**Kick-off: folding quadcopter frame for camera hobbyists**

Our customers build their own camera drones and carry them to the site by car or rucksack. They want a bare frame kit that folds small. They add motors, propellers, boards, battery and camera themselves. We plan 300 kits a year.

**Carrying**
- The folded bare frame must fit a case bay of 220 x 220 x 250 mm.
- The frame weighs no more than 550 g.
- It opens and folds by bare hand in under a minute, with no loose parts. No arm may fold in flight.

**What it must take**
- Propellers of 241 mm. Tips stay at least 20 mm apart, and blades clear the frame by at least 5 mm.
- Motors with M3 holes on crossed pairs 16 and 19 mm apart, one on each arm. Heavier builds hang a second under the first. Each motor has three leads of 2.3 mm, which must be protected.
- A battery of 150 x 50 x 38 mm. Battery and camera together weigh 0.7 kg.
- At least 100 mm of free height under the camera's mounting.
- Boards on M3 squares of 30.5 and 45 mm, and a satellite receiver with a clear view of the sky.

**Loads**
- Thrust of up to 10.8 N on each arm.
- Flying mass of up to 2.2 kg. In a drifting landing one skid takes the whole weight, 22 N, sideways.
- Outdoor use, on grass and gravel.

**Money and means**
- Factory cost should stay under 200 dollars a kit.
- We are a small machining workshop. The budget allows one small mould and simple jigs, with no other dedicated tooling.
- One person assembles the kits, so nothing may depend on hand fitting or on a setting made by feel.

## Design

**Where four arms can go**

The propellers set the plan. I put each rotor 191 mm from the centre, so neighbours are 191 × √2 = 270 mm apart and 241 mm propellers leave 29 mm between tips. The case bay then forces a fold. I place each pivot 87 mm out on a diagonal, which leaves 104 mm from pivot to rotor and about 127 mm from pivot to the end of the motor mount.

Swinging the arms flat against the body looks simplest. But neighbouring pivots are only 123 mm apart, so each arm would run into the next hinge. Stacking them on two levels needs twice the 26 mm height of a motor mount, against a body gap of 27 mm. Folding straight down uses the empty space beside the landing gear. With pivots 187 mm above the floor, the hanging arms stop about 60 mm short of it.

The body is two flat plates, 27 mm apart, with the hinge brackets as spacers. A moulded shell would use up the only mould, and flat plates can be routed from sheet. I choose 1.5 mm carbon laminate. The lower plate holds about 20 cm³, so it weighs some 32 g in carbon and 55 g in aluminium. That difference is nearly half of what I have in hand on mass.

The battery hangs under the body on a third carbon plate, with 44 mm posts giving 6 mm over the pack. The receiver goes on a small deck of white glass laminate, which does not shield radio, on 20 mm posts. The deck is near blade height, so I keep it outside the propeller circles in plan: 8.8 mm clear in front and 16 mm behind, whatever motor is fitted.

**An arm that cannot droop**

Thrust of 10.8 N at 104 mm is 1.12 N m; I design for 1.15. It pushes the arm upward, so the socket's shoulder stops against the front of the bracket's cheeks. The contact lies about 6.3 mm above the pivot, giving 1.15 / 0.0063 = 180 N, or 90 N on each side. The brass pivot pin has 7.4 mm² left round its tapped end, so shear is 12 MPa. Bending governs: over the 3.85 mm from mid-lug to mid-cheek it gives 90 × 3.85 / 5.1 = 68 MPa, and C360 brass yields near 124 even when annealed. The same shoulder stops the hanging arm under the cheeks.

The other direction needs a lock, and I size it for the same 1.15 N m as an allowance for hard landings. At 11 mm from the pivot that is 105 N, less than the pivot pin bears on a like section. A hand-tightened friction joint with two faces at 6 mm mean radius and friction of 0.2 would need 1.15 / (2 × 0.2 × 0.006) = 480 N of clamping, set by feel on every arm. I prefer a sprung cross pin that slides in slots in the cheeks. As the arm rises, the tails of its lugs push the pin back; at level it snaps over a ledge on them. Pulling two red knobs inward, to 7 mm along the slot's 11 mm of travel, frees the arm.

The lock sits only about 10 mm from the pivot, so play there grows tenfold at the motor. The ledge is therefore level at its inner end, where no load can push the pin off, and then rises at 7 degrees so that the spring wedges the play out. The pin is nipped between ledge and slot roof, and it holds itself while friction at each face exceeds tan 3.5° = 0.06. I specify PTFE grease, because a dry wedge would be hard to pull. The spring has a rate of about 0.6 N/mm and gives roughly 3 N at rest and just under 10 N fully pulled.

The bracket and socket are 6061, black anodised. The bracket is milled; the socket is turned and then milled. The cheeks are 13 mm apart and the lugs 12.4 mm wide overall. A nylon washer on one side and a wave washer on the other take up the scatter and give the fold some friction. The pivot screw's washer seats on the pin's end, 0.1 mm outside the cheek, so the assembler tightens it fully and the hinge stays free.

**Tubes, mounts and leads**

Arms and legs share one carbon tube, 16 mm outside and 14 mm inside. Thrust bends the arm at its weakest section, the hole for the cross bolt, to only 10.8 × 88 / 109 = 9 MPa; I use the size for stiffness and as a cable way. The tubes are bonded into plain collars and cure in a jig that sets their angle. A cross bolt backs up the bond. Drawn snug by feel, it could squeeze the thin collar, so it is set, like the tee bolts, to 0.1 N m above the locknut's running torque, once the epoxy has cured. The running torque is read on a few nuts of each batch, and the torque driver is set to the sum. That pulls with about 0.1 / (0.2 × 0.0025) = 200 N.

At the tip, two carbon plates sandwich four clamp halves, with four through bolts. The upper and lower plates are the same, so a second motor can hang below. On a plain round tube the mount would have to be levelled by eye, in the shop and again by the owner after fitting the motors. So a 2 mm steel peg is pushed through one clamp half of each mount into a hole in the tube, flush with the half's top. Only its upper end carries epoxy, so it stays in the clamp half when the owner lifts that off. Its play of 0.05 mm in the tube and 0.025 mm in the clamp half, at 8 mm radius, lets the mount lean by about 0.5 degrees. The curing jig holds the arm tube by the same hole. One clamp half is used sixteen times a kit; all have the peg's hole, and four carry a peg. It is routed from 5 mm aluminium plate and drilled in a jig, which suits 4,800 a year without a tool.

Three motor leads run under the bracket's bridge, between the lugs below the pivot pin, and through a 7 × 9 mm window into the tube. The window has a rounded lip, and a nylon sleeve covers the cross bolt. The leads are threaded before their plugs are soldered on. The battery lead rises through a 20 mm window in the lower plate.

**One skid, sideways**

Upright legs under the plate would put the skids only 72 mm apart. I splay them by 18 degrees, which sets the skids at 178 mm and, with 22 mm foam sleeves, makes the frame exactly 200 mm wide.

The 22 N landing load acts 163 mm below the lower plate: 3.6 N m. In the leg, at its bracket's mouth, it gives 22 × 138 / 166 = 18 MPa. The plate is worse. If a 60 mm strip beside the bracket works, stress is 3,590 / (60 × 1.5² / 6) = 160 MPa. Quasi-isotropic carbon bears about 500, but the strip is assumed and the screw holes raise the stress, so this sum doesn't settle it. Aluminium 6061 yields near 275; carbon gives more margin at less mass.

The joint between leg and skid has curved seats, a web and nut pockets, and milling it four times a kit would take too much of the 200 dollars. The one mould goes here. Both halves of each tee are identical, in glass-filled nylon, so one cavity makes all 1,200 a year. Pegs locate the leg and skid. The skids are 10 mm carbon tube.

**Putting it together**

Pins, posts, knobs and the spring's guide and seat are turned from bar. The spring is coiled from stainless wire, and the foam sleeves are cut from tube and grooved. Screws, nuts, washers, steel pegs, nylon sleeves, cable ties and the sleeving for the motor leads are bought. The leg brackets go on the lower plate first, then legs, tees, skids, foam and battery posts. Each arm is built on the bench with its hinge and lock, then screwed to the lower plate. The upper plate closes the body with its deck posts already on; deck and battery plate follow. A broken arm is replaced with its socket, because the two are bonded. That is the price of a collar with no clamp to adjust.

**Against the brief**

- Case bay: met, 200 × 200 × 227 mm over sleeves and screw heads.
- Mass: about 500 g by estimate, too near 550 to count as met; to be weighed. If it is over, the hinge brackets must lose metal first.
- Folding by hand: nothing comes loose. The wedge, with the level ledge behind it, keeps an arm from folding in flight; to be tested under vibration. The time is to be tested too, as is the pull that frees the greased wedge, which I estimate at 10 to 35 N.
- Propellers: met, 29 mm between tips and 8.8 mm to the deck. The blades just overlap the upper plate's edge in plan. The screw heads beside that edge reach 6.5 mm above the motor seat, so a motor must carry its blades at least 12 mm up to keep the 5 mm.
- Motors: met. The slots take 16 to 22 mm. The tube blocks the screws from below, so each motor goes on its plate before the mount is closed.
- Leads: met for one motor. Its three fit side by side and are protected at the hinge. The tube's outer end and the motor plate's rim beside it are plain cut edges, so the kit includes eight 80 mm lengths of 6 mm braided polyester sleeving, one for each motor's leads, and cable ties to hold them on. The model still lacks both. From a 28 mm motor the leads run about 9 mm to the rim and 13 mm down to the tube's middle, which leaves some 55 mm of sleeving inside the tube. That covers them past the mount's peg, whose end stands 0.5 mm into the bore, 40 mm from the tube's outer end. A second motor's leads need a second row in the window; to be tested.
- Battery: met, with 56 mm between leg brackets and 44 mm of height. The 0.7 kg load is light for the plate: 7 × 62 / 4 / (20 × 1.5² / 6) = 14 MPa at its narrowest.
- Height under the camera mounting: met, 127 mm below the screw heads.
- Boards and receiver: met. The lower plate has M3 holes on both squares, 30.5 and 45 mm, and the receiver's deck lies above the rest of the frame.
- Thrust: met at the stop (90 N on about 5.7 mm² a side, 16 MPa on average), pivot and tube by the figures above; the bond between tube and socket is to be tested.
- Sideways landing: met by calculation in the leg, with 22 N at the skid's middle. Not shown in the lower plate, whose stress must be worked out with its holes and real load path before release. The bonds and tees are to be tested, as is a hit on the skid's end, which also twists the leg in its joints. No tie runs from the legs to the upper plate, so the lower plate takes it all, and foam is the only cushion.
- Outdoor use: to be tested. Anodising, brass, stainless and laminate suit it, but the blackened steel screws need oil, and the unsealed hinges need cleaning and fresh grease. Bare aluminium posts might corrode where they touch wet carbon, so the posts are anodised like the brackets, for a little more money.
- Cost: not costed; machining times and purchase prices must first be added up against the 200 dollars. Routed flat plates, one tube size for arms and legs, repeated clamps and the single tee cavity serve it.
- Tooling: met, with one small mould and jigs.
- Labour: met. Jigs and hard seats set the hinges and tubes, pegs set the motor mounts, and the cross bolts have a set torque, as do the mounts' through bolts, at 0.2 N m above the running torque.

Folded arms are held only by weight and hinge friction, so they can swing while carried. That stays open: the hinge needs a detent that holds the folded arm.

design.py (build123d, millimetres) builds the pieces and their assembly, and ends with product, the parts list, where each made piece names the folder of its shop programs. Its other words: bodies: what moves as one, the first standing still; joins: how the copies of a body hold; joints: a tree, each at 0 in the pose drawn; after: joints that move first; holds_by: the pair that keeps a setting, or hand, or load; stops: copies that meet at the end of a range; springs: their two ends; order: each copy with the way it comes from, and how far; show: about six seconds of the product at work; carries: the load of its use; yearly: how many are made in a year; spec: the ratings, loads, sizes and flows of such a product; tools: tool points with their payload; tolerances: datums, sizes and fits that matter, by piece. Part 1 of 2:

FILE: design.py
"""Folding carbon quadcopter frame: a bare kit with four umbrella arms and sprung sliding locks."""

import math

from build123d import *


# ---- Threads and holes
M2, M2_5, M3, M6_FINE = 2, 2.5, 3, 6
PITCH = {M2: 0.4, M2_5: 0.45, M3: 0.5, M6_FINE: 0.75}
CLEAR = {M2_5: 2.7, M3: 3.2}
TAP_DRILL = {M2: 1.6, M2_5: 2.05, M3: 2.5, M6_FINE: 5.25}
TAP_DEPTH, DRILL_DEPTH = 6.5, 8  # blind tapped holes
DRILL_POINT = 118
EDGE = 0.3  # chamfer on turned ends and on the mouths of seats
SOCKET_DEPTH, SOCKET_PILOT_DEPTH, SOCKET_PILOT_OVER = 2, 3, 0.05  # broached key sockets, and their pilot holes over the flats

CARBON_PLATE, CARBON_PIPE, GLASS_PLATE = "3K carbon plate, quasi-isotropic", "3K carbon tube, roll-wrapped", "white G10 glass laminate"
LAMINATE = "phenolic laminate"  # the shop's nearest listed grade for the three laminates that are ordered above
ALLOY, BRASS, NYLON = "aluminium 6061-T6", "brass C360", "PA6-GF30"
STAINLESS, SPRING_STEEL = "stainless steel 303", "stainless spring steel 301"
PLATE_T = 1.5
TUBE_D, SKID_D, TUBE_WALL = 16, 10, 1  # sold ground to h9

# ---- Levels and layout; the front is -y
FOLDED = 200
SLEEVE_D, SLEEVE_L = 22, 57
SKID_X, SKID_Z = (FOLDED - SLEEVE_D) / 2, SLEEVE_D / 2
LOWER_Z, BODY_GAP = 174, 27
UPPER_Z = LOWER_Z + PLATE_T + BODY_GAP
POST_D, BATTERY_POST_L = 5, 44
DECK_POST_L = 20  # a stock length that keeps the deck under the blades of most motors
DECK_Z = UPPER_Z + PLATE_T + DECK_POST_L
BATTERY_Z = LOWER_Z - BATTERY_POST_L - PLATE_T
DECK_POSTS = [(s * x, y) for x, y in ((21.5, -56.5), (29.5, 35)) for s in (1, -1)]
BATTERY_POSTS = [(s * 35.5, e * 31) for e in (-1, 1) for s in (1, -1)]
ARM_ANGLES = (-45, 45, 135, 225)
PIVOT_R, PIVOT_Z, FOLD = 87, 187, 90
ARM_POSES = (0, 5, 7, 0)

# ---- Hinge bracket, from the pivot: x outward, y along the pivot, z up
BRACKET_W, FORK_W = 22, 13
CHEEK_Y = (BRACKET_W + FORK_W) / 4
FORK_R = 3.2  # inside corners
FORK_LEAD_L, FORK_LEAD_W = 1.5, 0.6  # lead-in for the lugs and their washers
BRACKET_BOTTOM = LOWER_Z + PLATE_T - PIVOT_Z
BRACKET_TOP = BRACKET_BOTTOM + BODY_GAP
BRACKET_BACK, BRACKET_FOOT = -39, -12
NOSE = 6  # the socket's shoulder stops on the nose: under it when folded, on its front when level
NOSE_TOP = 12
BRACKET_SIDE = [(BRACKET_BACK, BRACKET_BOTTOM, 0.5), (BRACKET_FOOT, BRACKET_BOTTOM, 0.5), (BRACKET_FOOT, -NOSE, FORK_R),
                (NOSE, -NOSE, 8), (NOSE, NOSE_TOP, 4.5), (BRACKET_FOOT, NOSE_TOP, FORK_R),
                (BRACKET_FOOT + NOSE_TOP - BRACKET_TOP, BRACKET_TOP, 1), (BRACKET_BACK, BRACKET_TOP, 0.5)]
BRIDGE_X, BRIDGE_H = -33, 10  # ties the cheeks and holds the spring's seat; motor leads pass under it
WINDOW_AT, WINDOW_L, WINDOW_H, WINDOW_R = (-21.5, -2.5), 15, 7, 2.5
CHEEK_HOLE_AT, CHEEK_HOLE_D = (0, 7), 2.5
BRACKET_SCREWS = [(x, s * CHEEK_Y) for x in (-20, -36) for s in (1, -1)]
PIN_BORE, PIVOT_PIN_D = 4, 3.96
PIVOT_PIN_L = BRACKET_W + 0.1  # under the head; its screw seats on the pin and leaves the cheeks unbent
PIVOT_HEAD_D, PIVOT_HEAD_H, PIVOT_HEAD_EDGE, PIVOT_KEY = 6, 1.5, 0.5, 2
# A wave washer presses the socket onto a nylon washer: it takes up the width's scatter and gives the fold its friction.
SHIM_D, SHIM_BORE, SHIM_T, WAVE_T, WAVE_GAP = 9, 4.3, 0.8, 0.5, 0.7  # DIN 137 M4 presses in a gap of 0.5 to 0.9
RECESS_D, LUG_PLAY, WIDTH_PLACE = 9.1, 0.3, 0.05  # each washer lies in grease in a recess of its lug
SHIM_RECESS, WAVE_RECESS = SHIM_T - LUG_PLAY, WAVE_GAP - LUG_PLAY
WASHER_D, WASHER_T = 6, 0.5

# ---- Lock: a cross pin that slides in the cheeks, over a level land on the lugs' tails and onto a wedge behind it.
# Pin, slots, tails and pivot are assembled with PTFE grease: the wedge still locks itself, and a pull of 10 to 35 N frees it.
LOCK_X, LOCK_Z, LOCK_TRAVEL = -9, 6.5, 11
LOCK_FREE, LOCK_SEAT, LOCK_WEDGE = 7, 2, 7  # pull to swing the arm; pull at which the pin meets the wedge; its angle
LAND_X = LOCK_X - 2.5  # from here to the tail's end the ledge is level, so that no load can push the pin off it
LOCK_PLACE = 0.03  # on both stop faces, the wedge and the slot's roof; past the pins' play the wedge takes up 0.15 either way
LOCK_PIN_D, KNOB_PLAY, KNOB_PILOT = 3.92, 0.2, 1
LOCK_PIN_L = BRACKET_W + 2 * (KNOB_PLAY + KNOB_PILOT)
FLAT_AT, FLAT_W, GUIDE_MOUTH_D = 1.4, 5, 2.3  # seats the spring, and holds the pin while its knobs are screwed on
KNOB_D, KNOB_L, KNOB_FLANGE, KNOB_NECK_D, KNOB_NECK_L = 9, 8, 1.5, 6.5, 1.85
KNOB_RECESS_D, KNOB_RECESS_L = 5.5, 3.5
GUIDE_D, GUIDE_BORE, GUIDE_L, GUIDE_TIP = 3, 3.2, 30, 3.3  # cold-drawn bar, screwed in with thread lock
GUIDE_RELIEF_D, GUIDE_RELIEF_L, GUIDE_KEY = 1.5, 1.1, 1.5
SPRING_D, SPRING_WIRE, SPRING_COILS, SPRING_FREE = 4.5, 0.5, 15, 27  # 3 N at rest, 10 N pulled
SPRING_L = LOCK_X - FLAT_AT - BRIDGE_X
# The spring goes in slack through the bridge; its seat is screwed in behind it, and catches its thread before it presses.
SEAT_L, SEAT_AF, SEAT_HEAD_H, SEAT_RELIEF_D, SEAT_RELIEF_L = BRIDGE_X - BRACKET_BACK, 8, 2.5, 5, 1.6

# ---- Arm, from the pivot as it lies in flight: x along the tube, z up
COLLAR_D, COLLAR_END, COLLAR_BOLT_X = 19, 26, 16
COLLAR_FLATS, SPOT_FACE_D = 18, 6  # seats of the cross bolt's head and nut
BEAD_D, BEAD_L = 20, 2
TUBE_BORE, TUBE_START = 16.15, 8  # leaves a bond line for the epoxy that holds arm and leg tubes
# Motor leads leave the tube below the pivot pin, over a rounded lip; three of 2.3 lie side by side.
LEAD_W, LEAD_H, LEAD_R, LEAD_LIP_R, LEAD_EDGE = 7, 9, 3, 1.5, 0.4
LEAD_BOTTOM = TUBE_WALL - TUBE_D / 2
BOLT_SLEEVE_D, BOLT_SLEEVE_L, BOLT_SLEEVE_HOLE = 4, 15, 4.1  # keeps the cross bolt's thread off the leads and the carbon
LUGS_W, LUG_GAP, LUG_TOP, LUG_BOTTOM = FORK_W - 2 * LUG_PLAY, 7.2, 7.5, -7
LUG_Y = (LUGS_W + LUG_GAP) / 4
TAIL_X, STEP_X, LUG_ROOT_R = -13.5, -6.5, 1.6
MOTOR_X = 104  # long enough that propellers of 241 clear each other by 29 and the deck by 9 in plan, at any motor height
CLAMP_PITCH, CLAMP_BOLTS = 38, 21
CLAMP_W, CLAMP_H, CLAMP_T, CLAMP_R = 26, 23, 5, 0.5
CLAMP_GAP = 0.5  # left between the halves, so that the bolts squeeze the tube
ARM_TUBE_L = MOTOR_X + (CLAMP_PITCH + CLAMP_T) / 2 - TUBE_START
ARM_TUBE_HOLES = [(COLLAR_BOLT_X - TUBE_START, 0)]
MOUNT_PEG_D, MOUNT_PEG_L, PEG_BORE, PEG_HOLE = 2, 5, 2.05, 2.1  # bonded into a clamp half; drops into the tube and sets the mount level


def ledge_z(x):
    """Height of the wedge on a lug's tail, on which the lock pin seats."""
    slope = math.radians(LOCK_WEDGE)
    return LOCK_Z - LOCK_PIN_D / 2 / math.cos(slope) + (x - LOCK_X + LOCK_SEAT) * math.tan(slope)


# The slant under the tail is the cam that pushes the lock pin back as the arm rises.
LUG_SIDE = [(NOSE, BEAD_D / 2, 0), (NOSE, LUG_TOP, LUG_ROOT_R), (STEP_X, LUG_TOP, 0.5), (STEP_X, ledge_z(STEP_X), LUG_ROOT_R),
            (LAND_X, ledge_z(LAND_X), 3), (TAIL_X, ledge_z(LAND_X), 0.4), (TAIL_X, 0, 5), (TAIL_X - LUG_BOTTOM, LUG_BOTTOM, 6),
            (NOSE, LUG_BOTTOM, LUG_ROOT_R), (NOSE, -BEAD_D / 2, 0), (TUBE_START, -BEAD_D / 2, 0), (TUBE_START, BEAD_D / 2, 0)]

# ---- Motor plate, from the rotor axis: y toward the body. Its slots take M3 motors on the 16 x 19 cross.
MOTOR_PLATE = [(0, -23, 30), (12.5, -21.5, 2.5), (13.5, -18, 5), (15, 1, 4), (10.5, 12, 4), (13.5, 17.5, 2.5), (13.5, 22, 2.5)]
MOTOR_HOLE_D, MOTOR_SLOT_FROM, MOTOR_SLOT_TO = 8.5, 8, 11
MOTOR_END_SLOTS = [(0, 15, 8.5, 3, 0), (0, -18.5, 13, 3, 0)]
MOTOR_BOLTS = [(s * CLAMP_BOLTS / 2, e * CLAMP_PITCH / 2) for e in (1, -1) for s in (1, -1)]

# ---- Body plates: right halves as corners (x, y, radius); slots as (x, y, length, width, angle)
BODY_EDGE = [(10, -71.5, 4), (17, -67.5, 3), (28, -73, 3), (61, -40, 3), (55, -24, 6), (55, 24, 6), (61, 40, 3), (28, 73, 3)]
UPPER_REAR, LOWER_REAR = (13, 68, 6), (18, 63.5, 4)
NOSE_WINDOW = [(14.5, -62.5, 1.5), (9.5, -53.5, 1.5)]
TAIL_WINDOW = [(14.5, 60.5, 1.5), (9.5, 53.5, 1.5)]
SIDE_WINDOW = [(34.5, -23, 2), (34.5, 21, 3), (30, 28, 2), (25.5, 28, 2), (23.5, 20, 3), (23.5, -14, 3), (29.5, -23, 2)]
FRONT_WEDGE = [(20, -44.5, 0.8), (21.5, -50.5, 0.8), (33, -54, 0.8)]
REAR_WEDGE = [(21.5, 59.5, 0.8), (35, 59.5, 0.8), (34, 63, 0.8), (29, 65, 2)]
UPPER_CHEVRON = [(0, -42.5, 6), (12.5, -30.5, 1), (11, -27.5, 1), (0, -35, 6)]
UPPER_SLOTS = [(44.5, y, 10, 2.5, 90) for y in (-14.5, 0, 14.5)]
UPPER_SIDE_HOLE = (19.5, 0)
LOWER_SLOTS = [(x, -61.5, 6, 3, 0) for x in (23, 34)] + [(0, y, 10, 3, 90) for y in (-35, -57)]
LOWER_NOSE_HOLE = (0, -67)
LEAD_WINDOW, LEAD_WINDOW_R = 20, 4  # for the battery lead and the signal leads
BOARD_PITCH, WIDE_BOARD_PITCH = 30.5, 45  # M3 squares of flight controllers and distribution boards
DECK_EAR = [(25.5, -66, 2), (35, -52.5, 2)]  # cut back from the front propellers
DECK_EDGE = [(13, -56.5, 4), *DECK_EAR, (26.5, -29, 6), (26.5, 20, 6), (34.5, 33, 4), (33, 42, 6), (20, 61, 2), (0, 50, 4)]
DECK_CHEVRON, DECK_CHEVRON_PITCH = [(0, -43.5, 7), (10.5, -35, 1), (9, -32.5, 1), (0, -37, 8)], 76  # both point forward
DECK_HOLES, DECK_HOLE_D = [(s * 4.5, y) for y in (-7.5, 12) for s in (1, -1)], 3
BATTERY_EDGE = [(24, -61.5, 8), (39.5, -46, 8), (39.5, -26.5, 5), (22.5, -17, 4)]
BATTERY_WINDOWS = [[(4.5, -54, 1.5), (11.5, -54, 1.5), (17.5, -46.5, 1.5), (11.5, -38.5, 1.5), (4.5, -38.5, 1.5)],
                   [(4.5, -14, 2), (11.5, -24.5, 1.5), (15.5, -24.5, 1.5), (15.5, -2, 1.5), (4.5, -2, 1.5)]]
BATTERY_SLOTS = [(0, 12.5 * k, 8, 3, 90) for k in range(-4, 5)]
CAMERA_HOLES, CAMERA_HOLE_D = [(19.5, 23.5), (17, 53.5), (27, 53.5)], 4
TIE_HOLES, TIE_HOLE_D = [(22, 30), (22, 36), (22, 43), (28, 48), (34, 43)], 2

# ---- Landing gear
SPLAY = 18
LEG_X = SKID_X - (LOWER_Z - SKID_Z) * math.tan(math.radians(SPLAY))  # where the leg's axis meets the lower plate
LEG_SPAN = (LOWER_Z - SKID_Z) / math.cos(math.radians(SPLAY))
LEG_HEAD_X, LEG_HEAD_L, LEG_HEAD_W, LEG_HEAD_R = 3.5, 23, 28, 3  # the leg brackets leave 56 for a pack of 50 and its strap
LEG_HEAD_T, LEG_SEAT, LEG_BOLT, LEG_BOSS_END, LEG_HOLLOW_D = 8.5, 5, 17, 26, 13  # down the leg's axis
LEG_SCREWS = [(LEG_HEAD_X + e * 8.5, s * 11) for e in (1, -1) for s in (1, -1)]
TEE_L, TEE_BARREL_D, TEE_H, TEE_NECK = 40, 13, 27, 15
TEE_FLARE = [(0, 16, 6), (4, 12.8, 7.4), (8, 10.6, 8.7), (12, 9.7, 9.4)]  # height over the skid, half length, half width
TEE_SEAT, TEE_GAP, TEE_DRAFT, TEE_POCKET_DRAFT = 12, 0.4, 3, 1
TEE_WEB_T, TEE_EAR_D, TEE_EAR_T, TEE_NUT_AF = 3, 8.2, 4.2, 5.2
TEE_EARS = [(12.5, 21), (-12.5, 21)]
TEE_BOLTS = [*[Pos(x, y) * Rot(0, 0, 90) for x, y in TEE_EARS], Pos(0, 8)]
TEE_WEB = [(17, 2, 0), (11.5, 13, 6), (13.5, 20, 0)]
TEE_CORES, TEE_CORE_D, TEE_CORE_DEPTH = [(5.5, 8.5), (-5.5, 8.5)], 3.4, 5.2  # keep the wall even
TEE_PEG_D, TEE_PEG_H = 2.4, 1.2  # pegs centre the skid and clock the tee on its leg
LEG_HOLE = LEG_BOLT - LEG_SEAT  # from each end, so that the leg tube fits either way up
LEG_TUBE_L = round(LEG_SPAN - LEG_SEAT - TEE_SEAT, 2)
LEG_TUBE_HOLES, SKID_HOLES = [(LEG_HOLE, 0), (LEG_TUBE_L - LEG_HOLE, 90)], [(FOLDED / 2, 0)]  # for the cross bolt and the pegs
SLEEVE_BORE = 9  # stretched over the skid
GROOVES, GROOVE_W, GROOVE_DEPTH = 3, 3, 1
GROOVE_PITCH = SLEEVE_L / (GROOVES + 1)

# ---- Bought screws: head diameter, head height, key size, socket depth
CAP_HEAD = (4.5, 2.5, 2, 1.4)
BUTTON_HEAD = {M2_5: (4.7, 1.4, 1.5, 0.85), M3: (5.7, 1.65, 2, 1)}
SHORT_L, KNOB_SCREW_L, TEE_BOLT_L, COLLAR_BOLT_L, CLAMP_BOLT_L = 6, 8, 10, 22, 30
NUT_AF, NUT_H, NUT_RING_H = 5, 2, 0.75

UP = (Align.CENTER, Align.CENTER, Align.MIN)
DOWN = (Align.CENTER, Align.CENTER, Align.MAX)


def rounded(corners):
    """A polygon whose corners (x, y, radius) are rounded."""
    turn = sum(a[0] * b[1] - b[0] * a[1] for a, b in zip(corners, corners[1:] + corners[:1]))
    with BuildSketch() as sketch:
        Polygon(*[corner[:2] for corner in corners[:: 1 if turn > 0 else -1]], align=None)
        for x, y, radius in corners:
            if radius:
                fillet(sketch.vertices().sort_by_distance((x, y, 0))[0], radius)
    return sketch.sketch


def flipped(corners, sx=1, sy=1):
    return [(sx * x, sy * y, *rest) for x, y, *rest in corners]


def whole(half):
    """The corners of a symmetric outline, from its right half."""
    return half + flipped([corner for corner in half[::-1] if corner[0]], sx=-1)


def both_sides(spots):
    return spots + flipped([spot for spot in spots if spot[0]], sx=-1)


def quarters(spots):
    return both_sides(spots + flipped(spots, sy=-1))


def square(pitch):
    return quarters([(pitch / 2, pitch / 2)])


def plate(edge, windows=(), slots=(), holes=()):
    """A routed plate: its edge, its windows, its slots and its holes as (diameter, spots)."""
    with BuildPart() as part:
        with BuildSketch():
            add(rounded(edge))
            for window in windows:
                add(rounded(window), mode=Mode.SUBTRACT)
            for x, y, length, width, angle in slots:
                with Locations((x, y)):
                    SlotOverall(length, width, rotation=angle, mode=Mode.SUBTRACT)
            for diameter, spots in holes:
                with Locations(*spots):
                    Circle(diameter / 2, mode=Mode.SUBTRACT)
        extrude(amount=PLATE_T)
    return part.part


def tapped_hole(size):
    """The room of a blind tapped hole, from z = 0 down."""
    core = TAP_DRILL[size] / 2
    point = core / math.tan(math.radians(DRILL_POINT / 2))
    with BuildPart() as room:
        with BuildSketch(Plane.XZ):
            Polygon((0, 0), (0, -DRILL_DEPTH - point), (core, -DRILL_DEPTH), (core, -TAP_DEPTH), (size / 2, -TAP_DEPTH), (size / 2, 0), align=None)
        revolve(axis=Axis.Z)
    return room.part


def key_socket(key):
    """The room of a broached hexagon socket and its pilot hole, from z = 0 down."""
    pilot = (key + SOCKET_PILOT_OVER) / 2
    point = pilot / math.tan(math.radians(DRILL_POINT / 2))
    with BuildPart() as room:
        with BuildSketch(Plane.XZ):
            Polygon((0, 0), (0, -SOCKET_PILOT_DEPTH - point), (pilot, -SOCKET_PILOT_DEPTH), (pilot, 0), align=None)
        revolve(axis=Axis.Z)
        with BuildSketch():
            RegularPolygon(key / 2, 6, major_radius=False)
        extrude(amount=-SOCKET_DEPTH)
    return room.part


def tapped_rod(diameter, length, size):
    """A chamfered rod on z = 0, tapped at both ends."""
    with BuildPart() as rod:
        Cylinder(diameter / 2, length, align=UP)
        chamfer(rod.edges().filter_by(GeomType.CIRCLE), EDGE)
        with Locations(Pos(0, 0, length), Rot(180, 0, 0)):
            add(tapped_hole(size), mode=Mode.SUBTRACT)
    return rod.part


def tube(diameter, length, holes, hole_d=CLEAR[M2_5]):
    """A carbon tube on z = 0, with cross holes as (height, angle from x)."""
    with BuildPart() as part:
        with BuildSketch():
            Circle(diameter / 2)
            Circle(diameter / 2 - TUBE_WALL, mode=Mode.SUBTRACT)
        extrude(amount=length)
        with Locations(*[Pos(0, 0, height) * Rot(0, 0, angle) * Rot(0, 90, 0) for height, angle in holes]):
            Hole(hole_d / 2)
    return part.part


HINGES = [Rot(0, 0, angle) * Pos(PIVOT_R, 0, PIVOT_Z) for angle in ARM_ANGLES]
HINGE_SCREWS = [tuple((hinge * Pos(x, y)).position)[:2] for hinge in HINGES for x, y in BRACKET_SCREWS]
LEG_PLATE_SCREWS = both_sides([(LEG_X + x, y) for x, y in LEG_SCREWS])
CENTRE_WINDOW = whole([(LEAD_WINDOW / 2, e * LEAD_WINDOW / 2, LEAD_WINDOW_R) for e in (-1, 1)])


def make_upper_plate():
    sides = [flipped(window, sx=s) for window in (SIDE_WINDOW, FRONT_WEDGE, REAR_WEDGE) for s in (1, -1)]
    chevrons = [flipped(whole(UPPER_CHEVRON), sy=e) for e in (1, -1)]
    return plate(whole(BODY_EDGE + [UPPER_REAR]), [whole(NOSE_WINDOW), whole(TAIL_WINDOW), CENTRE_WINDOW, *sides, *chevrons],
                 both_sides(UPPER_SLOTS),
                 [(CLEAR[M2_5], HINGE_SCREWS + both_sides([UPPER_SIDE_HOLE])), (CLEAR[M3], DECK_POSTS + square(BOARD_PITCH))])


def make_lower_plate():
    return plate(whole(BODY_EDGE + [LOWER_REAR]), [CENTRE_WINDOW], both_sides(LOWER_SLOTS),
                 [(CLEAR[M2_5], HINGE_SCREWS + LEG_PLATE_SCREWS),
                  (CLEAR[M3], BATTERY_POSTS + [LOWER_NOSE_HOLE] + square(BOARD_PITCH) + square(WIDE_BOARD_PITCH))])


def make_deck():
    chevrons = [[(x, y + k * DECK_CHEVRON_PITCH, radius) for x, y, radius in whole(DECK_CHEVRON)] for k in range(2)]
    return plate(whole(DECK_EDGE), chevrons, holes=[(CLEAR[M3], DECK_POSTS), (DECK_HOLE_D, DECK_HOLES)])


def make_battery_plate():
    windows = [flipped(window, s, e) for window in BATTERY_WINDOWS for s in (1, -1) for e in (1, -1)]
    return plate(whole(BATTERY_EDGE + flipped(BATTERY_EDGE[::-1], sy=-1)), windows, BATTERY_SLOTS,
                 [(CLEAR[M3], BATTERY_POSTS), (CAMERA_HOLE_D, quarters(CAMERA_HOLES)), (TIE_HOLE_D, quarters(TIE_HOLES))])


def make_motor_plate():
    middle, length = (MOTOR_SLOT_FROM + MOTOR_SLOT_TO) / 2, MOTOR_SLOT_TO - MOTOR_SLOT_FROM + CLEAR[M3]
    cross = [(middle * math.cos(math.radians(a)), middle * math.sin(math.radians(a)), length, CLEAR[M3], a) for a in range(45, 360, 90)]
    return plate(whole(MOTOR_PLATE), slots=cross + MOTOR_END_SLOTS, holes=[(MOTOR_HOLE_D, [(0, 0)]), (CLEAR[M2_5], MOTOR_BOLTS)])


def make_deck_post():
    return tapped_rod(POST_D, DECK_POST_L, M3)


def make_battery_post():
    return tapped_rod(POST_D, BATTERY_POST_L, M3)


def cheek_openings():
    """The lock pin's slot and the window under it."""
    with BuildSketch() as sketch:
        with Locations((LOCK_X - LOCK_TRAVEL / 2, LOCK_Z)):
            SlotCenterToCenter(LOCK_TRAVEL, PIN_BORE)
        with Locations(WINDOW_AT):
            RectangleRounded(WINDOW_L, WINDOW_H, WINDOW_R)
    return sketch.sketch


def fork_plan():
    """The room between the cheeks, from the bridge to the flared mouth."""
    side = [(BRIDGE_X, FORK_W / 2, FORK_R), (NOSE - FORK_LEAD_L, FORK_W / 2, 0), (NOSE + FORK_LEAD_L, FORK_W / 2 + 2 * FORK_LEAD_W, 0)]
    return rounded(side + flipped(side[::-1], sy=-1))


def make_hinge_bracket():
    with BuildPart() as bracket:
        with BuildSketch(Plane.XZ):
            add(rounded(BRACKET_SIDE))
            add(cheek_openings(), mode=Mode.SUBTRACT)
            Circle(PIN_BORE / 2, mode=Mode.SUBTRACT)
            with Locations(CHEEK_HOLE_AT):
                Circle(CHEEK_HOLE_D / 2, mode=Mode.SUBTRACT)
        extrude(amount=BRACKET_W / 2, both=True)
        mouths = bracket.edges().filter_by(GeomType.CIRCLE).filter_by(lambda edge: edge.is_closed and abs(edge.radius - PIN_BORE / 2) < 1e-6)
        chamfer(mouths, EDGE)
        extrude(fork_plan(), BODY_GAP, both=True, mode=Mode.SUBTRACT)
        with Locations(*[(BRIDGE_X, 0, LOCK_Z + e * (BRIDGE_H + BODY_GAP) / 2) for e in (1, -1)]):
            Box(BODY_GAP, FORK_W, BODY_GAP, mode=Mode.SUBTRACT)
        with Locations(Pos(BRACKET_BACK, 0, LOCK_Z) * Rot(0, -90, 0)):
            Hole(M6_FINE / 2, SEAT_L)
        with Locations(Pos(0, 0, BRACKET_TOP), Pos(0, 0, BRACKET_BOTTOM) * Rot(180, 0, 0)):
            with Locations(*BRACKET_SCREWS):
                add(tapped_hole(M2_5), mode=Mode.SUBTRACT)
    return bracket.part


def lead_window():
    """The motor leads' way through the socket's floor, seen along the tube."""
    with BuildSketch() as sketch:
        with Locations((0, LEAD_BOTTOM + LEAD_H / 2)):
            RectangleRounded(LEAD_W, LEAD_H, LEAD_R)
    return sketch.sketch


def make_arm_socket():
    with BuildPart() as socket:
        with BuildSketch():
            bead_x, bead_rise = COLLAR_END - BEAD_L, (BEAD_D - COLLAR_D) / 2
            Polygon((TAIL_X, 0), (TUBE_START, 0), (TUBE_START, TUBE_BORE / 2), (COLLAR_END - EDGE, TUBE_BORE / 2),
                    (COLLAR_END, TUBE_BORE / 2 + EDGE), (COLLAR_END, BEAD_D / 2 - EDGE), (COLLAR_END - EDGE, BEAD_D / 2),
                    (bead_x, BEAD_D / 2), (bead_x - 2 * bead_rise, COLLAR_D / 2), (TAIL_X, COLLAR_D / 2), align=None)
        revolve(axis=Axis.X)
        with BuildSketch(Plane.YZ.offset(NOSE)):
            Rectangle(2 * BEAD_D, 2 * BEAD_D)
            with GridLocations(2 * LUG_Y, 0, 2, 1):
                Rectangle((LUGS_W - LUG_GAP) / 2, 2 * BEAD_D, mode=Mode.SUBTRACT)
        extrude(amount=TAIL_X - NOSE, mode=Mode.SUBTRACT)
        with BuildSketch(Plane.XZ):
            with Locations((NOSE, 0)):
                Rectangle(2 * BEAD_D, BEAD_D, align=(Align.MAX, Align.CENTER))
            add(rounded(LUG_SIDE), mode=Mode.SUBTRACT)
            Circle(PIN_BORE / 2)
        extrude(amount=BEAD_D, both=True, mode=Mode.SUBTRACT)
        for angle, depth in ((90, SHIM_RECESS), (-90, WAVE_RECESS)):
            with Locations(Rot(angle, 0, 0) * Pos(0, 0, LUGS_W / 2 - depth)):
                Cylinder(RECESS_D / 2, depth, align=UP, mode=Mode.SUBTRACT)
                Cone(PIN_BORE / 2, PIN_BORE / 2 + EDGE, EDGE, align=DOWN, mode=Mode.SUBTRACT)
        with BuildSketch(Plane.YZ.offset(NOSE)):
            add(lead_window())
        extrude(amount=TUBE_START - NOSE, mode=Mode.SUBTRACT)
        floor = socket.faces().filter_by(Plane.YZ).filter_by_position(Axis.X, TUBE_START - EDGE, TUBE_START + EDGE)[0]
        chamfer(floor.inner_wires().edges(), LEAD_EDGE)
        with BuildSketch(Plane.YZ.offset(NOSE + LEAD_LIP_R)):
            add(lead_window())
        revolve(axis=Axis((NOSE + LEAD_LIP_R, 0, LEAD_BOTTOM - LEAD_LIP_R), (0, -1, 0)), revolution_arc=90, mode=Mode.SUBTRACT)
        with Locations(*[Pos(COLLAR_BOLT_X, 0, 0) * Rot(angle, 0, 0) * Pos(0, 0, COLLAR_D / 2) for angle in (0, 180)]):
            CounterBoreHole(CLEAR[M2_5] / 2, SPOT_FACE_D / 2, (COLLAR_D - COLLAR_FLATS) / 2, COLLAR_D / 2)
    return socket.part


def make_pivot_pin():
    with BuildPart() as pin:
        Cylinder(PIVOT_HEAD_D / 2, PIVOT_HEAD_H, align=DOWN)
        Cylinder(PIVOT_PIN_D / 2, PIVOT_PIN_L, align=UP)
        chamfer(pin.edges().sort_by(Axis.Z)[0], PIVOT_HEAD_EDGE)
        chamfer(pin.edges().sort_by(Axis.Z)[-1], EDGE)
        with Locations((0, 0, PIVOT_PIN_L)):
            add(tapped_hole(M2_5), mode=Mode.SUBTRACT)
        with Locations(Pos(0, 0, -PIVOT_HEAD_H) * Rot(180, 0, 0)):
            add(key_socket(PIVOT_KEY), mode=Mode.SUBTRACT)
    return pin.part


def make_lock_pin():
    with BuildPart() as pin:
        add(tapped_rod(LOCK_PIN_D, LOCK_PIN_L, M2_5))
        with Locations(Pos(-FLAT_AT, 0, LOCK_PIN_L / 2) * Rot(0, -90, 0)):
            Box(FLAT_W, LOCK_PIN_D, LOCK_PIN_D, align=UP, mode=Mode.SUBTRACT)
            CounterSinkHole(M2 / 2, GUIDE_MOUTH_D / 2, counter_sink_angle=90)
    return pin.part


def make_lock_knob():
    with BuildPart() as knob:
        Cylinder(KNOB_D / 2, KNOB_L, align=UP)
        chamfer(knob.edges().filter_by(GeomType.CIRCLE), EDGE)
        with BuildSketch(Plane.XY.offset(KNOB_FLANGE)):
            Circle(KNOB_D)
            Circle(KNOB_NECK_D / 2, mode=Mode.SUBTRACT)
        extrude(amount=KNOB_NECK_L, mode=Mode.SUBTRACT)
        with Locations((0, 0, KNOB_L)):
            CounterBoreHole(CLEAR[M2_5] / 2, KNOB_RECESS_D / 2, KNOB_RECESS_L)
        Cylinder(PIN_BORE / 2, KNOB_PILOT, align=UP, mode=Mode.SUBTRACT)  # centres it on the lock pin
    return knob.part


def make_spring_guide():
    with BuildPart() as guide:
        Cylinder(GUIDE_D / 2, GUIDE_L, align=DOWN)
        Cylinder(GUIDE_RELIEF_D / 2, GUIDE_RELIEF_L, align=UP)
        with Locations((0, 0, GUIDE_RELIEF_L)):
            Cylinder(M2 / 2, GUIDE_TIP - GUIDE_RELIEF_L, align=UP)
        rims = guide.edges().filter_by(GeomType.CIRCLE).sort_by(Axis.Z)
        chamfer([rims[0], rims[-1]], EDGE)
        with Locations(Pos(0, 0, -GUIDE_L) * Rot(180, 0, 0)):
            add(key_socket(GUIDE_KEY), mode=Mode.SUBTRACT)
    return guide.part


def make_spring_seat():
    with BuildPart() as seat:
        with BuildSketch():
            RegularPolygon(SEAT_AF / 2, 6, major_radius=False)
        extrude(amount=-SEAT_HEAD_H)
        Cylinder(SEAT_RELIEF_D / 2, SEAT_RELIEF_L, align=UP)
        with Locations((0, 0, SEAT_RELIEF_L)):
            Cylinder(M6_FINE / 2, SEAT_L - SEAT_RELIEF_L, align=UP)
        chamfer(seat.edges().sort_by(Axis.Z)[-1], (M6_FINE - SEAT_RELIEF_D) / 2)
        Hole(GUIDE_BORE / 2)
    return seat.part


def make_lock_spring():
    with BuildPart() as spring:
        Cylinder(SPRING_D / 2, SPRING_L, align=UP)
        Hole(SPRING_D / 2 - SPRING_WIRE)
    return spring.part


def make_arm_tube():
    with BuildPart() as part:
        add(tube(TUBE_D, ARM_TUBE_L, ARM_TUBE_HOLES, BOLT_SLEEVE_HOLE))
        with Locations(Pos(0, 0, MOTOR_X - CLAMP_PITCH / 2 - TUBE_START) * Rot(0, 90, 0)):
            Hole(PEG_HOLE / 2)
    return part.part


def clamp_outline():
    """One half of a 16 mm tube clamp, about the tube's axis."""
    with BuildSketch() as sketch:
        add(rounded(whole([(CLAMP_W / 2, CLAMP_GAP / 2, 0), (CLAMP_W / 2, CLAMP_H / 2, CLAMP_R)])))
        Circle(TUBE_D / 2, mode=Mode.SUBTRACT)
    return sketch.sketch


def make_tube_clamp():
    with BuildPart() as clamp:
        extrude(clamp_outline(), CLAMP_T / 2, both=True)
        with Locations(Plane.XZ):
            with GridLocations(CLAMP_BOLTS, 0, 2, 1):
                Hole(CLEAR[M2_5] / 2)
            Hole(PEG_BORE / 2)
    return clamp.part


def make_mount_peg():
    with BuildPart() as peg:
        Cylinder(MOUNT_PEG_D / 2, MOUNT_PEG_L, align=UP)
        chamfer(peg.edges().filter_by(GeomType.CIRCLE), EDGE)
    return peg.part


def leg_head_plan():
    with BuildSketch() as sketch:
        with Locations((LEG_HEAD_X, 0)):
            RectangleRounded(LEG_HEAD_L, LEG_HEAD_W, LEG_HEAD_R)
    return sketch.sketch


def leg_boss_plan():
    """Round, with flats for the cross bolt's head and nut."""
    with BuildSketch() as sketch:
        Circle(COLLAR_D / 2)
        Rectangle(2 * COLLAR_D, COLLAR_FLATS, mode=Mode.INTERSECT)
    return sketch.sketch


def make_leg_bracket():
    along_leg = Plane.XY.rotated((0, -SPLAY, 0))
    with BuildPart() as bracket:
        extrude(leg_head_plan(), -LEG_BOSS_END)
        split(bisect_by=along_leg.offset(-LEG_HEAD_T))
        with BuildSketch(along_leg.offset(-LEG_HEAD_T)):
            add(leg_boss_plan())
        extrude(amount=LEG_HEAD_T - LEG_BOSS_END)
        with Locations(along_leg.location * Pos(0, 0, -LEG_BOSS_END) * Rot(180, 0, 0)):
            CounterBoreHole(LEG_HOLLOW_D / 2, TUBE_BORE / 2, LEG_BOSS_END - LEG_SEAT)
            CounterSinkHole(LEG_HOLLOW_D / 2, TUBE_BORE / 2 + EDGE, counter_sink_angle=90)
        with Locations(along_leg.location * Pos(0, 0, -LEG_BOLT) * Rot(90, 0, 0)):
            Hole(CLEAR[M2_5] / 2)
        with Locations(*LEG_SCREWS):
            add(tapped_hole(M2_5), mode=Mode.SUBTRACT)
    return bracket.part


def make_leg_tube():
    return tube(TUBE_D, LEG_TUBE_L, LEG_TUBE_HOLES)


def make_skid_tube():
    return tube(SKID_D, FOLDED, SKID_HOLES)


TEE_FACE = Plane.XY.offset(TEE_GAP / 2)


def tee_skin():
    """The outside of a tee half: x along the skid, y up the leg, z away from the other half."""
    with BuildPart() as skin:
        for height, half_length, half_width in [*TEE_FLARE, (TEE_NECK, COLLAR_D / 2, COLLAR_D / 2)]:
            with BuildSketch(Plane.XZ.offset(-height)):
                Ellipse(half_length, half_width)
        loft()
        with Locations(Pos(0, TEE_NECK, 0) * Rot(-90, 0, 0)):
            Cylinder(COLLAR_D / 2, TEE_H, align=UP)
        Cylinder(TEE_BARREL_D / 2, TEE_L + 2, rotation=(0, 90, 0))
        extrude(rounded(whole(TEE_WEB)), TEE_WEB_T)
        with Locations(*TEE_EARS):
            Cone(TEE_EAR_D / 2, TEE_EAR_D / 2 - TEE_EAR_T * math.tan(math.radians(TEE_POCKET_DRAFT)), TEE_EAR_T, align=UP)
        with BuildSketch(TEE_FACE):
            Rectangle(TEE_L, 2 * TEE_H)
        extrude(amount=COLLAR_D, taper=TEE_DRAFT, mode=Mode.INTERSECT)
        with BuildSketch(Plane.XY.offset(TEE_WEB_T)):  # pockets take the bolts' heads in one half and trap their nuts in the other
            with Locations(*TEE_BOLTS):
                RegularPolygon(TEE_NUT_AF / 2, 6, major_radius=False)
        extrude(amount=COLLAR_D, taper=-TEE_POCKET_DRAFT, mode=Mode.SUBTRACT)
    return skin.part


def tee_room():
    """The seats of leg and skid with their pegs, the bolt holes and the cores in a tee half."""
    with BuildPart() as room:
        with Locations((0, TEE_H, 0)):
            Cylinder(TUBE_D / 2, 2 * TEE_H, rotation=(90, 0, 0))
        with BuildSketch():
            with Locations((0, TEE_SEAT - TUBE_D / 2 * math.tan(math.radians(TEE_POCKET_DRAFT)))):
                Rectangle(TEE_L, TEE_H, align=(Align.CENTER, Align.MIN))
        extrude(amount=COLLAR_D / 2, taper=TEE_POCKET_DRAFT, mode=Mode.INTERSECT)
        Cylinder(SKID_D / 2, TEE_L + 2, rotation=(0, 90, 0))
        with Locations((0, 0, SKID_D / 2 - TEE_PEG_H), (0, TEE_SEAT + LEG_HOLE, TUBE_D / 2 - TEE_PEG_H)):
            Cylinder(TEE_PEG_D / 2, SKID_D, align=UP, mode=Mode.SUBTRACT)
        with Locations(*TEE_BOLTS):
            Cylinder(CLEAR[M2_5] / 2, TEE_WEB_T, align=UP)
        with Locations(*TEE_CORES):
            Cone(TEE_CORE_D / 2, TEE_CORE_D / 2 - TEE_CORE_DEPTH * math.tan(math.radians(TEE_DRAFT)), TEE_CORE_DEPTH, align=UP)
    return room.part


def make_tee_half():
    with BuildPart() as half:
        add(tee_skin())
        add(tee_room(), mode=Mode.SUBTRACT)
    return half.part


def make_foam_sleeve():
    with BuildPart() as sleeve:
        with BuildSketch(Plane.XZ):
            with Locations((SLEEVE_BORE / 2, 0)):
                Rectangle((SLEEVE_D - SLEEVE_BORE) / 2, SLEEVE_L, align=Align.MIN)
            with Locations((SLEEVE_D / 2, SLEEVE_L / 2)):
                with GridLocations(0, GROOVE_PITCH, 1, GROOVES):
                    Rectangle(2 * GROOVE_DEPTH, GROOVE_W, mode=Mode.SUBTRACT)
        revolve(axis=Axis.Z)
    return sleeve.part


def make_cap_screw(length):
    """ISO 4762, M2.5."""
    head_d, head_h, key, socket = CAP_HEAD
    with BuildPart() as screw:
        Cylinder(head_d / 2, head_h, align=UP)
        chamfer(screw.edges().sort_by(Axis.Z)[-1], 0.2)
        Cylinder(M2_5 / 2, length, align=DOWN)
        chamfer(screw.edges().sort_by(Axis.Z)[0], EDGE)
        with BuildSketch(Plane.XY.offset(head_h)):
            RegularPolygon(key / 2, 6, major_radius=False)
        extrude(amount=-socket, mode=Mode.SUBTRACT)
    return screw.part


def make_button_screw(size, length):
    """ISO 7380."""
    head_d, head_h, key, socket = BUTTON_HEAD[size]
    with BuildPart() as screw:
        with BuildSketch(Plane.XZ):
            with BuildLine():
                Polyline((0.65 * key, head_h), (0, head_h), (0, -length), (size / 2 - EDGE, -length), (size / 2, EDGE - length),
                         (size / 2, 0), (head_d / 2, 0), (head_d / 2, 0.15 * head_h))
                RadiusArc((head_d / 2, 0.15 * head_h), (0.65 * key, head_h), -0.6 * head_d)
            make_face()
        revolve(axis=Axis.Z)
        with BuildSketch(Plane.XY.offset(head_h)):
            RegularPolygon(key / 2, 6, major_radius=False)
        extrude(amount=-socket, mode=Mode.SUBTRACT)
    return screw.part


def make_locknut():
    """ISO 10511, M2.5."""
    with BuildPart() as nut:
        with BuildSketch():
            RegularPolygon(NUT_AF / 2, 6, major_radius=False)
        extrude(amount=NUT_H)
        with Locations((0, 0, NUT_H)):
            Cone(0.47 * NUT_AF, 0.4 * NUT_AF, NUT_RING_H, align=UP)
        Hole(M2_5 / 2)
    return nut.part


def make_washer(diameter, bore, thickness):
    with BuildPart() as washer:
        Cylinder(diameter / 2, thickness, align=UP)
        Hole(bore / 2)
    return washer.part

# ---- Places
OVER = Rot(180, 0, 0)
SIDES = (Rot(-90, 0, 0), Rot(90, 0, 0))  # z outward along a hinge's pivot
ARMS = [hinge * Rot(0, FOLD - pose, 0) for hinge, pose in zip(HINGES, ARM_POSES)]
LOCKS = [hinge * Pos(LOCK_X, 0, LOCK_Z) for hinge in HINGES]
MOUNTS = [arm * Pos(MOTOR_X, 0, 0) * Rot(0, 0, 90) for arm in ARMS]
MOUNT_FACES = (Rot(0, 0, 0), Rot(0, 180, 0))
LEG_TOPS = [Rot(0, 0, angle) * Pos(LEG_X, 0, LOWER_Z) for angle in (0, 180)]
LEGS = [top * Rot(0, -SPLAY, 0) for top in LEG_TOPS]
TEES = [leg * Pos(0, 0, -LEG_SPAN) * Rot(0, 0, 90) * Rot(90, 0, 0) for leg in LEGS]

if __name__ == "__main__":
    bracket, socket, pivot_pin, lock_pin, knob = make_hinge_bracket(), make_arm_socket(), make_pivot_pin(), make_lock_pin(), make_lock_knob()
    guide, spring, arm_tube, clamp, motor_plate = make_spring_guide(), make_lock_spring(), make_arm_tube(), make_tube_clamp(), make_motor_plate()
    deck_post, battery_post, leg_bracket, leg_tube = make_deck_post(), make_battery_post(), make_leg_bracket(), make_leg_tube()
    tee_half, skid, sleeve, nut = make_tee_half(), make_skid_tube(), make_foam_sleeve(), make_locknut()
    top_screw, knob_screw, collar_bolt, clamp_bolt = (make_cap_screw(length) for length in (SHORT_L, KNOB_SCREW_L, COLLAR_BOLT_L, CLAMP_BOLT_L))
    plate_screw, pivot_screw, tee_bolt = (make_button_screw(M2_5, length) for length in (SHORT_L, SHORT_L, TEE_BOLT_L))
    post_screw, spring_seat, mount_peg = make_button_screw(M3, SHORT_L), make_spring_seat(), make_mount_peg()
    shim, wave = make_washer(SHIM_D, SHIM_BORE, SHIM_T), make_washer(SHIM_D, SHIM_BORE, WAVE_T)
    washer, bolt_sleeve = make_washer(WASHER_D, CLEAR[M2_5], WASHER_T), make_washer(BOLT_SLEEVE_D, CLEAR[M2_5], BOLT_SLEEVE_L)
    knob_y, mount_face, pin_end = BRACKET_W / 2 + KNOB_PLAY, CLAMP_H / 2 + PLATE_T, PIVOT_PIN_L - BRACKET_W / 2
    assembly = Compound(children=[
        Pos(0, 0, LOWER_Z) * make_lower_plate(),  # Lower plate-1
        Pos(0, 0, UPPER_Z) * make_upper_plate(),  # Upper plate-1
        Pos(0, 0, DECK_Z) * make_deck(),  # Deck-1
        Pos(0, 0, BATTERY_Z) * make_battery_plate(),  # Battery plate-1
        *[Pos(x, y, UPPER_Z + PLATE_T) * deck_post for x, y in DECK_POSTS],  # Deck post
        *[Pos(x, y, BATTERY_Z + PLATE_T) * battery_post for x, y in BATTERY_POSTS],  # Battery post
        *[Pos(x, y, LOWER_Z + PLATE_T) * post_screw for x, y in BATTERY_POSTS],  # Post screw, thread lock
        *[Pos(x, y, UPPER_Z) * OVER * post_screw for x, y in DECK_POSTS],  # Post screw, thread lock
        *[Pos(x, y, BATTERY_Z) * OVER * post_screw for x, y in BATTERY_POSTS],  # Post screw, thread lock
        *[Pos(x, y, DECK_Z + PLATE_T) * post_screw for x, y in DECK_POSTS],  # Post screw, thread lock
        *[Pos(x, y, LOWER_Z) * OVER * plate_screw for x, y in HINGE_SCREWS],  # Plate screw, thread lock
        *[Pos(x, y, UPPER_Z + PLATE_T) * top_screw for x, y in HINGE_SCREWS],  # Top screw, thread lock
        *[top * Pos(x, y, PLATE_T) * plate_screw for top in LEG_TOPS for x, y in LEG_SCREWS],  # Plate screw, thread lock
        *[hinge * bracket for hinge in HINGES],  # Hinge bracket
        *[hinge * SIDES[0] * Pos(0, 0, -BRACKET_W / 2) * pivot_pin for hinge in HINGES],  # Pivot pin
        *[hinge * SIDES[1] * Pos(0, 0, LUGS_W / 2 - SHIM_RECESS) * shim for hinge in HINGES],  # Thrust washer
        *[hinge * SIDES[0] * Pos(0, 0, LUGS_W / 2 - WAVE_RECESS) * wave for hinge in HINGES],  # Wave washer
        *[hinge * SIDES[0] * Pos(0, 0, pin_end) * washer for hinge in HINGES],  # Pivot washer
        *[hinge * SIDES[0] * Pos(0, 0, pin_end + WASHER_T) * pivot_screw for hinge in HINGES],  # Pivot screw, thread lock
        *[lock * SIDES[0] * Pos(0, 0, -LOCK_PIN_L / 2) * lock_pin for lock in LOCKS],  # Lock pin
        *[lock * Pos(-FLAT_AT, 0, 0) * Rot(0, 90, 0) * guide for lock in LOCKS],  # Spring guide
        *[lock * Pos(-FLAT_AT, 0, 0) * Rot(0, -90, 0) * spring for lock in LOCKS],  # Lock spring
        *[hinge * Pos(BRACKET_BACK, 0, LOCK_Z) * Rot(0, 90, 0) * spring_seat for hinge in HINGES],  # Spring seat
        *[lock * side * Pos(0, 0, knob_y) * knob for lock in LOCKS for side in SIDES],  # Lock knob
        *[lock * side * Pos(0, 0, knob_y + KNOB_L - KNOB_RECESS_L) * knob_screw for lock in LOCKS for side in SIDES],  # Knob screw, thread lock
        *[arm * socket for arm in ARMS],  # Arm socket
        *[arm * Pos(TUBE_START, 0, 0) * Rot(0, 90, 0) * arm_tube for arm in ARMS],  # Arm tube
        *[arm * Pos(COLLAR_BOLT_X, 0, -BOLT_SLEEVE_L / 2) * bolt_sleeve for arm in ARMS],  # Bolt sleeve
        *[mount * face * Pos(0, e * CLAMP_PITCH / 2, 0) * Rot(90, 0, 0) * clamp for mount in MOUNTS for face in MOUNT_FACES for e in (1, -1)],  # Tube clamp
        *[mount * Pos(0, CLAMP_PITCH / 2, CLAMP_H / 2 - MOUNT_PEG_L) * mount_peg for mount in MOUNTS],  # Mount peg
        *[mount * face * Pos(0, 0, CLAMP_H / 2) * motor_plate for mount in MOUNTS for face in MOUNT_FACES],  # Motor plate
        *[mount * Pos(x, y, mount_face) * clamp_bolt for mount in MOUNTS for x, y in MOTOR_BOLTS],  # Clamp bolt
        *[mount * Pos(x, y, -mount_face) * OVER * nut for mount in MOUNTS for x, y in MOTOR_BOLTS],  # Locknut
        *[arm * Pos(COLLAR_BOLT_X, 0, COLLAR_FLATS / 2) * collar_bolt for arm in ARMS],  # Collar bolt
        *[arm * Pos(COLLAR_BOLT_X, 0, -COLLAR_FLATS / 2) * OVER * nut for arm in ARMS],  # Locknut
        *[top * leg_bracket for top in LEG_TOPS],  # Leg bracket
        *[leg * Pos(0, 0, -LEG_SEAT) * OVER * Rot(0, 0, 90) * leg_tube for leg in LEGS],  # Leg tube
        *[leg * Pos(0, -COLLAR_FLATS / 2, -LEG_BOLT) * SIDES[1] * collar_bolt for leg in LEGS],  # Collar bolt
        *[leg * Pos(0, COLLAR_FLATS / 2, -LEG_BOLT) * SIDES[0] * nut for leg in LEGS],  # Locknut
        *[tee * face * tee_half for tee in TEES for face in MOUNT_FACES],  # Tee half
        *[tee * spot * Pos(0, 0, TEE_WEB_T) * tee_bolt for tee in TEES for spot in TEE_BOLTS],  # Tee bolt
        *[tee * spot * Pos(0, 0, -TEE_WEB_T) * OVER * nut for tee in TEES for spot in TEE_BOLTS],  # Locknut
        *[tee * Pos(-FOLDED / 2, 0, 0) * Rot(0, 90, 0) * skid for tee in TEES],  # Skid tube
        *[Pos(s * SKID_X, -FOLDED / 2, SKID_Z) * SIDES[0] * sleeve for s in (1, -1)],  # Front foam sleeve
        *[Pos(s * SKID_X, FOLDED / 2, SKID_Z) * SIDES[1] * sleeve for s in (1, -1)],  # Rear foam sleeve
    ])


def copies(name, k, each=1, before=0):
    """The names of the k-th set of so many copies of a piece."""
    return [f"{name}-{before + k * each + n + 1}" for n in range(each)]


def point(place, x=0, y=0, z=0):
    return [round(v, 4) for v in (place * Pos(x, y, z)).position]


def way(place, x=0, y=0, z=0):
    return [round(v, 6) for v in (place * Pos(x, y, z)).position - place.position]


def put(names, direction, travel=30):
    return {"put": names, "from": direction, "travel": travel}


POST_SCREW, PLATE_SCREW, TOP_SCREW, PIVOT_SCREW, KNOB_SCREW = (f"{kind} screw, thread lock" for kind in ("Post", "Plate", "Top", "Pivot", "Knob"))
ARM_NAMES = ("front right", "rear right", "rear left", "front left")
ABOVE, BELOW = [0, 0, 1], [0, 0, -1]
FIRST_COLLAR_NUT = len(ARMS) * len(MOTOR_BOLTS)  # locknuts are counted through motor mounts, arm collars, leg collars and tees
FIRST_LEG_NUT = FIRST_COLLAR_NUT + len(ARMS)
FIRST_TEE_NUT = FIRST_LEG_NUT + len(LEGS)


def arm_steps(k):
    """One folding arm, built on the bench: bonded tube, greased hinge and lock, motor mount."""
    inward, left, right = way(HINGES[k], x=-1), way(HINGES[k], y=1), way(HINGES[k], y=-1)
    root, over, under = way(ARMS[k], x=-1), way(ARMS[k], z=1), way(ARMS[k], z=-1)

    def pair(name):
        return [put([copy], side) for copy, side in zip(copies(name, k, 2), (left, right))]

    clamps, plates = copies("Tube clamp", k, 4), copies("Motor plate", k, 2)
    return [{"put": copies("Arm tube", k)}, put(copies("Bolt sleeve", k), over), put(copies("Arm socket", k), root),
            put(copies("Collar bolt", k), over), put(copies("Locknut", k, before=FIRST_COLLAR_NUT), under),
            put(copies("Thrust washer", k), right), put(copies("Wave washer", k), left), put(copies("Hinge bracket", k), inward),
            put(copies("Pivot pin", k), right), put(copies("Pivot washer", k), left), put(copies(PIVOT_SCREW, k), left),
            put(copies("Lock pin", k), left), *pair("Lock knob"), *pair(KNOB_SCREW),
            *[put(copies(name, k), inward, 40) for name in ("Spring guide", "Lock spring", "Spring seat")],
            put(clamps[:2], over), put(copies("Mount peg", k), over), put(clamps[2:], under), put(plates[:1], over), put(plates[1:], under),
            put(copies("Clamp bolt", k, 4), over, 40), put(copies("Locknut", k, 4), under)]


def leg_steps(k):
    """One leg with its tee, skid and sleeves."""
    outer, inner = copies("Tee half", k, 2)
    out, inward, down = way(TEES[k], z=1), way(TEES[k], z=-1), way(LEGS[k], z=-1)
    return [put(copies("Leg tube", k), down), put(copies("Collar bolt", k, before=len(ARMS)), way(LEGS[k], y=-1)),
            put(copies("Locknut", k, before=FIRST_LEG_NUT), way(LEGS[k], y=1)),
            put([inner], inward), put(copies("Skid tube", k), out), put([outer], out),
            put(copies("Locknut", k, 3, before=FIRST_TEE_NUT), inward), put(copies("Tee bolt", k, 3), out),
            put(copies("Front foam sleeve", k), [0, -1, 0], 70), put(copies("Rear foam sleeve", k), [0, 1, 0], 70)]


def locks(pull):
    return {f"{name} lock": pull for name in ARM_NAMES}


def folds(angle):
    return {f"{name} fold": angle - pose for name, pose in zip(ARM_NAMES, ARM_POSES)}


CARBON, CARBON_TUBE, BLACK, RED = "#1d1e20 plastic", "#2c2d30 plastic", "black anodised", "#c8141e anodised"

# The kit has no motors, boards or cables: the buyer fits them, and hands work all eight joints.
product = {
    "name": "Folding carbon quadcopter frame",
    "yearly": 300,
    "pieces": {
        "Lower plate": {"folder": "lower_plate", "material": LAMINATE, "finish": CARBON},
        "Upper plate": {"folder": "upper_plate", "material": LAMINATE, "finish": CARBON},
        "Deck": {"folder": "deck", "material": LAMINATE, "finish": "white plastic"},
        "Battery plate": {"folder": "battery_plate", "material": LAMINATE, "finish": CARBON},
        "Motor plate": {"folder": "motor_plate", "material": LAMINATE, "finish": CARBON},
        "Deck post": {"folder": "deck_post", "material": ALLOY, "finish": BLACK},
        "Battery post": {"folder": "battery_post", "material": ALLOY, "finish": BLACK},
        "Hinge bracket": {"folder": "hinge_bracket", "material": ALLOY, "finish": BLACK, "threads": [
            {"male": False, "d": M6_FINE, "pitch": PITCH[M6_FINE], "from": [BRACKET_BACK, 0, LOCK_Z], "to": [BRIDGE_X, 0, LOCK_Z]}]},
        "Arm socket": {"folder": "arm_socket", "material": ALLOY, "finish": BLACK},
        "Pivot pin": {"folder": "pivot_pin", "material": BRASS, "finish": "brass"},
        "Lock pin": {"folder": "lock_pin", "material": BRASS, "finish": "brass", "threads": [
            {"male": False, "d": M2, "pitch": PITCH[M2], "from": [-FLAT_AT, 0, LOCK_PIN_L / 2], "to": [LOCK_PIN_D / 2, 0, LOCK_PIN_L / 2]}]},
        "Spring guide": {"folder": "spring_guide", "material": STAINLESS, "finish": "stainless steel", "threads": [
            {"male": True, "d": M2, "pitch": PITCH[M2], "from": [0, 0, GUIDE_RELIEF_L], "to": [0, 0, GUIDE_TIP]}]},
        "Spring seat": {"folder": "spring_seat", "material": ALLOY, "finish": BLACK, "threads": [  # set with thread lock
            {"male": True, "d": M6_FINE, "pitch": PITCH[M6_FINE], "from": [0, 0, SEAT_RELIEF_L], "to": [0, 0, SEAT_L]}]},
        "Lock spring": {"folder": "lock_spring", "material": SPRING_STEEL, "finish": "blackened steel"},
        "Lock knob": {"folder": "lock_knob", "material": ALLOY, "finish": RED},
        "Arm tube": {"folder": "arm_tube", "material": LAMINATE, "finish": CARBON_TUBE},
        "Tube clamp": {"folder": "tube_clamp", "material": ALLOY, "finish": BLACK},
        "Leg bracket": {"folder": "leg_bracket", "material": ALLOY, "finish": BLACK},
        "Leg tube": {"folder": "leg_tube", "material": LAMINATE, "finish": CARBON_TUBE},
        "Tee half": {"folder": "tee_half", "material": NYLON, "finish": "black plastic"},
        "Skid tube": {"folder": "skid_tube", "material": LAMINATE, "finish": CARBON_TUBE},
        "Front foam sleeve": {"folder": "foam_sleeve", "material": "foam", "finish": "black foam", "inside": "red foam"},
        "Rear foam sleeve": {"folder": "foam_sleeve", "material": "foam", "finish": "black foam", "inside": "yellow foam"},
        POST_SCREW: {"bought": f"ISO7380 M3x{SHORT_L}", "finish": "blackened steel"},
        PLATE_SCREW: {"bought": f"ISO7380 M2.5x{SHORT_L}", "finish": "blackened steel"},
        TOP_SCREW: {"bought": f"ISO4762 M2.5x{SHORT_L}", "finish": "blackened steel"},
        PIVOT_SCREW: {"bought": f"ISO7380 M2.5x{SHORT_L}", "finish": "stainless steel"},
        KNOB_SCREW: {"bought": f"ISO4762 M2.5x{KNOB_SCREW_L}", "finish": "blackened steel"},
        "Tee bolt": {"bought": f"ISO7380 M2.5x{TEE_BOLT_L}", "finish": "blackened steel"},
        "Collar bolt": {"bought": f"ISO4762 M2.5x{COLLAR_BOLT_L}", "finish": "blackened steel"},
        "Clamp bolt": {"bought": f"ISO4762 M2.5x{CLAMP_BOLT_L}", "finish": "blackened steel"},
        "Locknut": {"bought": "ISO10511 M2.5", "finish": "blackened steel"},
        "Pivot washer": {"bought": "ISO7089 M2.5", "finish": "stainless steel"},
        "Thrust washer": {"bought": "NYLON M4", "finish": "black plastic"},
        "Wave washer": {"bought": "DIN137 M4", "finish": "stainless steel"},
        "Bolt sleeve": {"bought": f"nylon spacer {BOLT_SLEEVE_D} x {CLEAR[M2_5]} x {BOLT_SLEEVE_L}", "material": "PA6", "finish": "black plastic"},
        "Mount peg": {"bought": f"stainless dowel pin {MOUNT_PEG_D} x {MOUNT_PEG_L}", "material": STAINLESS, "finish": "stainless steel"},
    },
    "bodies": {
        "frame": ["Lower plate-1"],
        **{f"{name} arm": [*copies("Arm socket", k), *copies("Arm tube", k), *copies("Collar bolt", k), *copies("Locknut", k, before=FIRST_COLLAR_NUT),
                           *copies("Bolt sleeve", k), *copies("Thrust washer", k), *copies("Wave washer", k),
                           *copies("Tube clamp", k, 4), *copies("Mount peg", k), *copies("Motor plate", k, 2), *copies("Clamp bolt", k, 4), *copies("Locknut", k, 4)]
           for k, name in enumerate(ARM_NAMES)},
        **{f"{name} latch": [*copies("Lock pin", k), *copies("Spring guide", k), *copies("Lock knob", k, 2), *copies(KNOB_SCREW, k, 2)]
           for k, name in enumerate(ARM_NAMES)},
    },
    # Through bolts squeeze the split clamps onto their tubes at 0.2 N m, and the pegged nylon tees at 0.1.
    # Arm and leg tubes are bonded with epoxy and cure in a jig; their cross bolts are then drawn to 0.1 N m, and back the bond up.
    # These torques are counted above the locknuts' running torque.
    "joins": [
        *[[f"Arm tube-{k + 1}", f"Arm socket-{k + 1}", "glue"] for k in range(len(ARMS))],
        *[[f"Mount peg-{k + 1}", f"Tube clamp-{4 * k + 1}", "glue"] for k in range(len(ARMS))],
        *[[f"Leg tube-{k + 1}", f"Leg bracket-{k + 1}", "glue"] for k in range(len(LEGS))],
        *[[f"{end} foam sleeve-{k + 1}", f"Skid tube-{k + 1}", "press"] for k in range(len(LEGS)) for end in ("Front", "Rear")],
    ],
    # The lock pin holds a level arm; a folded one is kept by its weight and the friction of its wave washer
    "joints": [
        *[{"name": f"{name} lock", "type": "slide", "on": "frame", "moves": f"{name} latch", "at": point(LOCKS[k]),
           "axis": way(LOCKS[k], x=-1), "range": [0, LOCK_TRAVEL]} for k, name in enumerate(ARM_NAMES)],
        *[{"name": f"{name} fold", "type": "hinge", "on": "frame", "moves": f"{name} arm", "at": point(HINGES[k]),
           "axis": way(HINGES[k], y=-1), "range": [-ARM_POSES[k], FOLD - ARM_POSES[k]], "after": {f"{name} lock": LOCK_FREE},
           "holds_by": [f"Lock pin-{k + 1}", f"Arm socket-{k + 1}"]} for k, name in enumerate(ARM_NAMES)],
    ],
    # The lock pin reaches its slot's outer end only under a folded arm; in flight the wedge stops it short of there
    "stops": [
        *[{"joint": f"{name} fold", "at": at - ARM_POSES[k], "between": [f"Arm socket-{k + 1}", f"Hinge bracket-{k + 1}"]}
          for k, name in enumerate(ARM_NAMES) for at in (0, FOLD)],
        *[{"joint": f"{name} lock", "at": at, "between": [f"Lock pin-{k + 1}", f"Hinge bracket-{k + 1}"]}
          for k, name in enumerate(ARM_NAMES) for at in (0, LOCK_TRAVEL)],
    ],
    "springs": [{"copy": f"Lock spring-{k + 1}", "from": [f"{name} latch", point(LOCKS[k], x=-FLAT_AT)],
                 "to": ["frame", point(LOCKS[k], x=-FLAT_AT - SPRING_L)]} for k, name in enumerate(ARM_NAMES)],
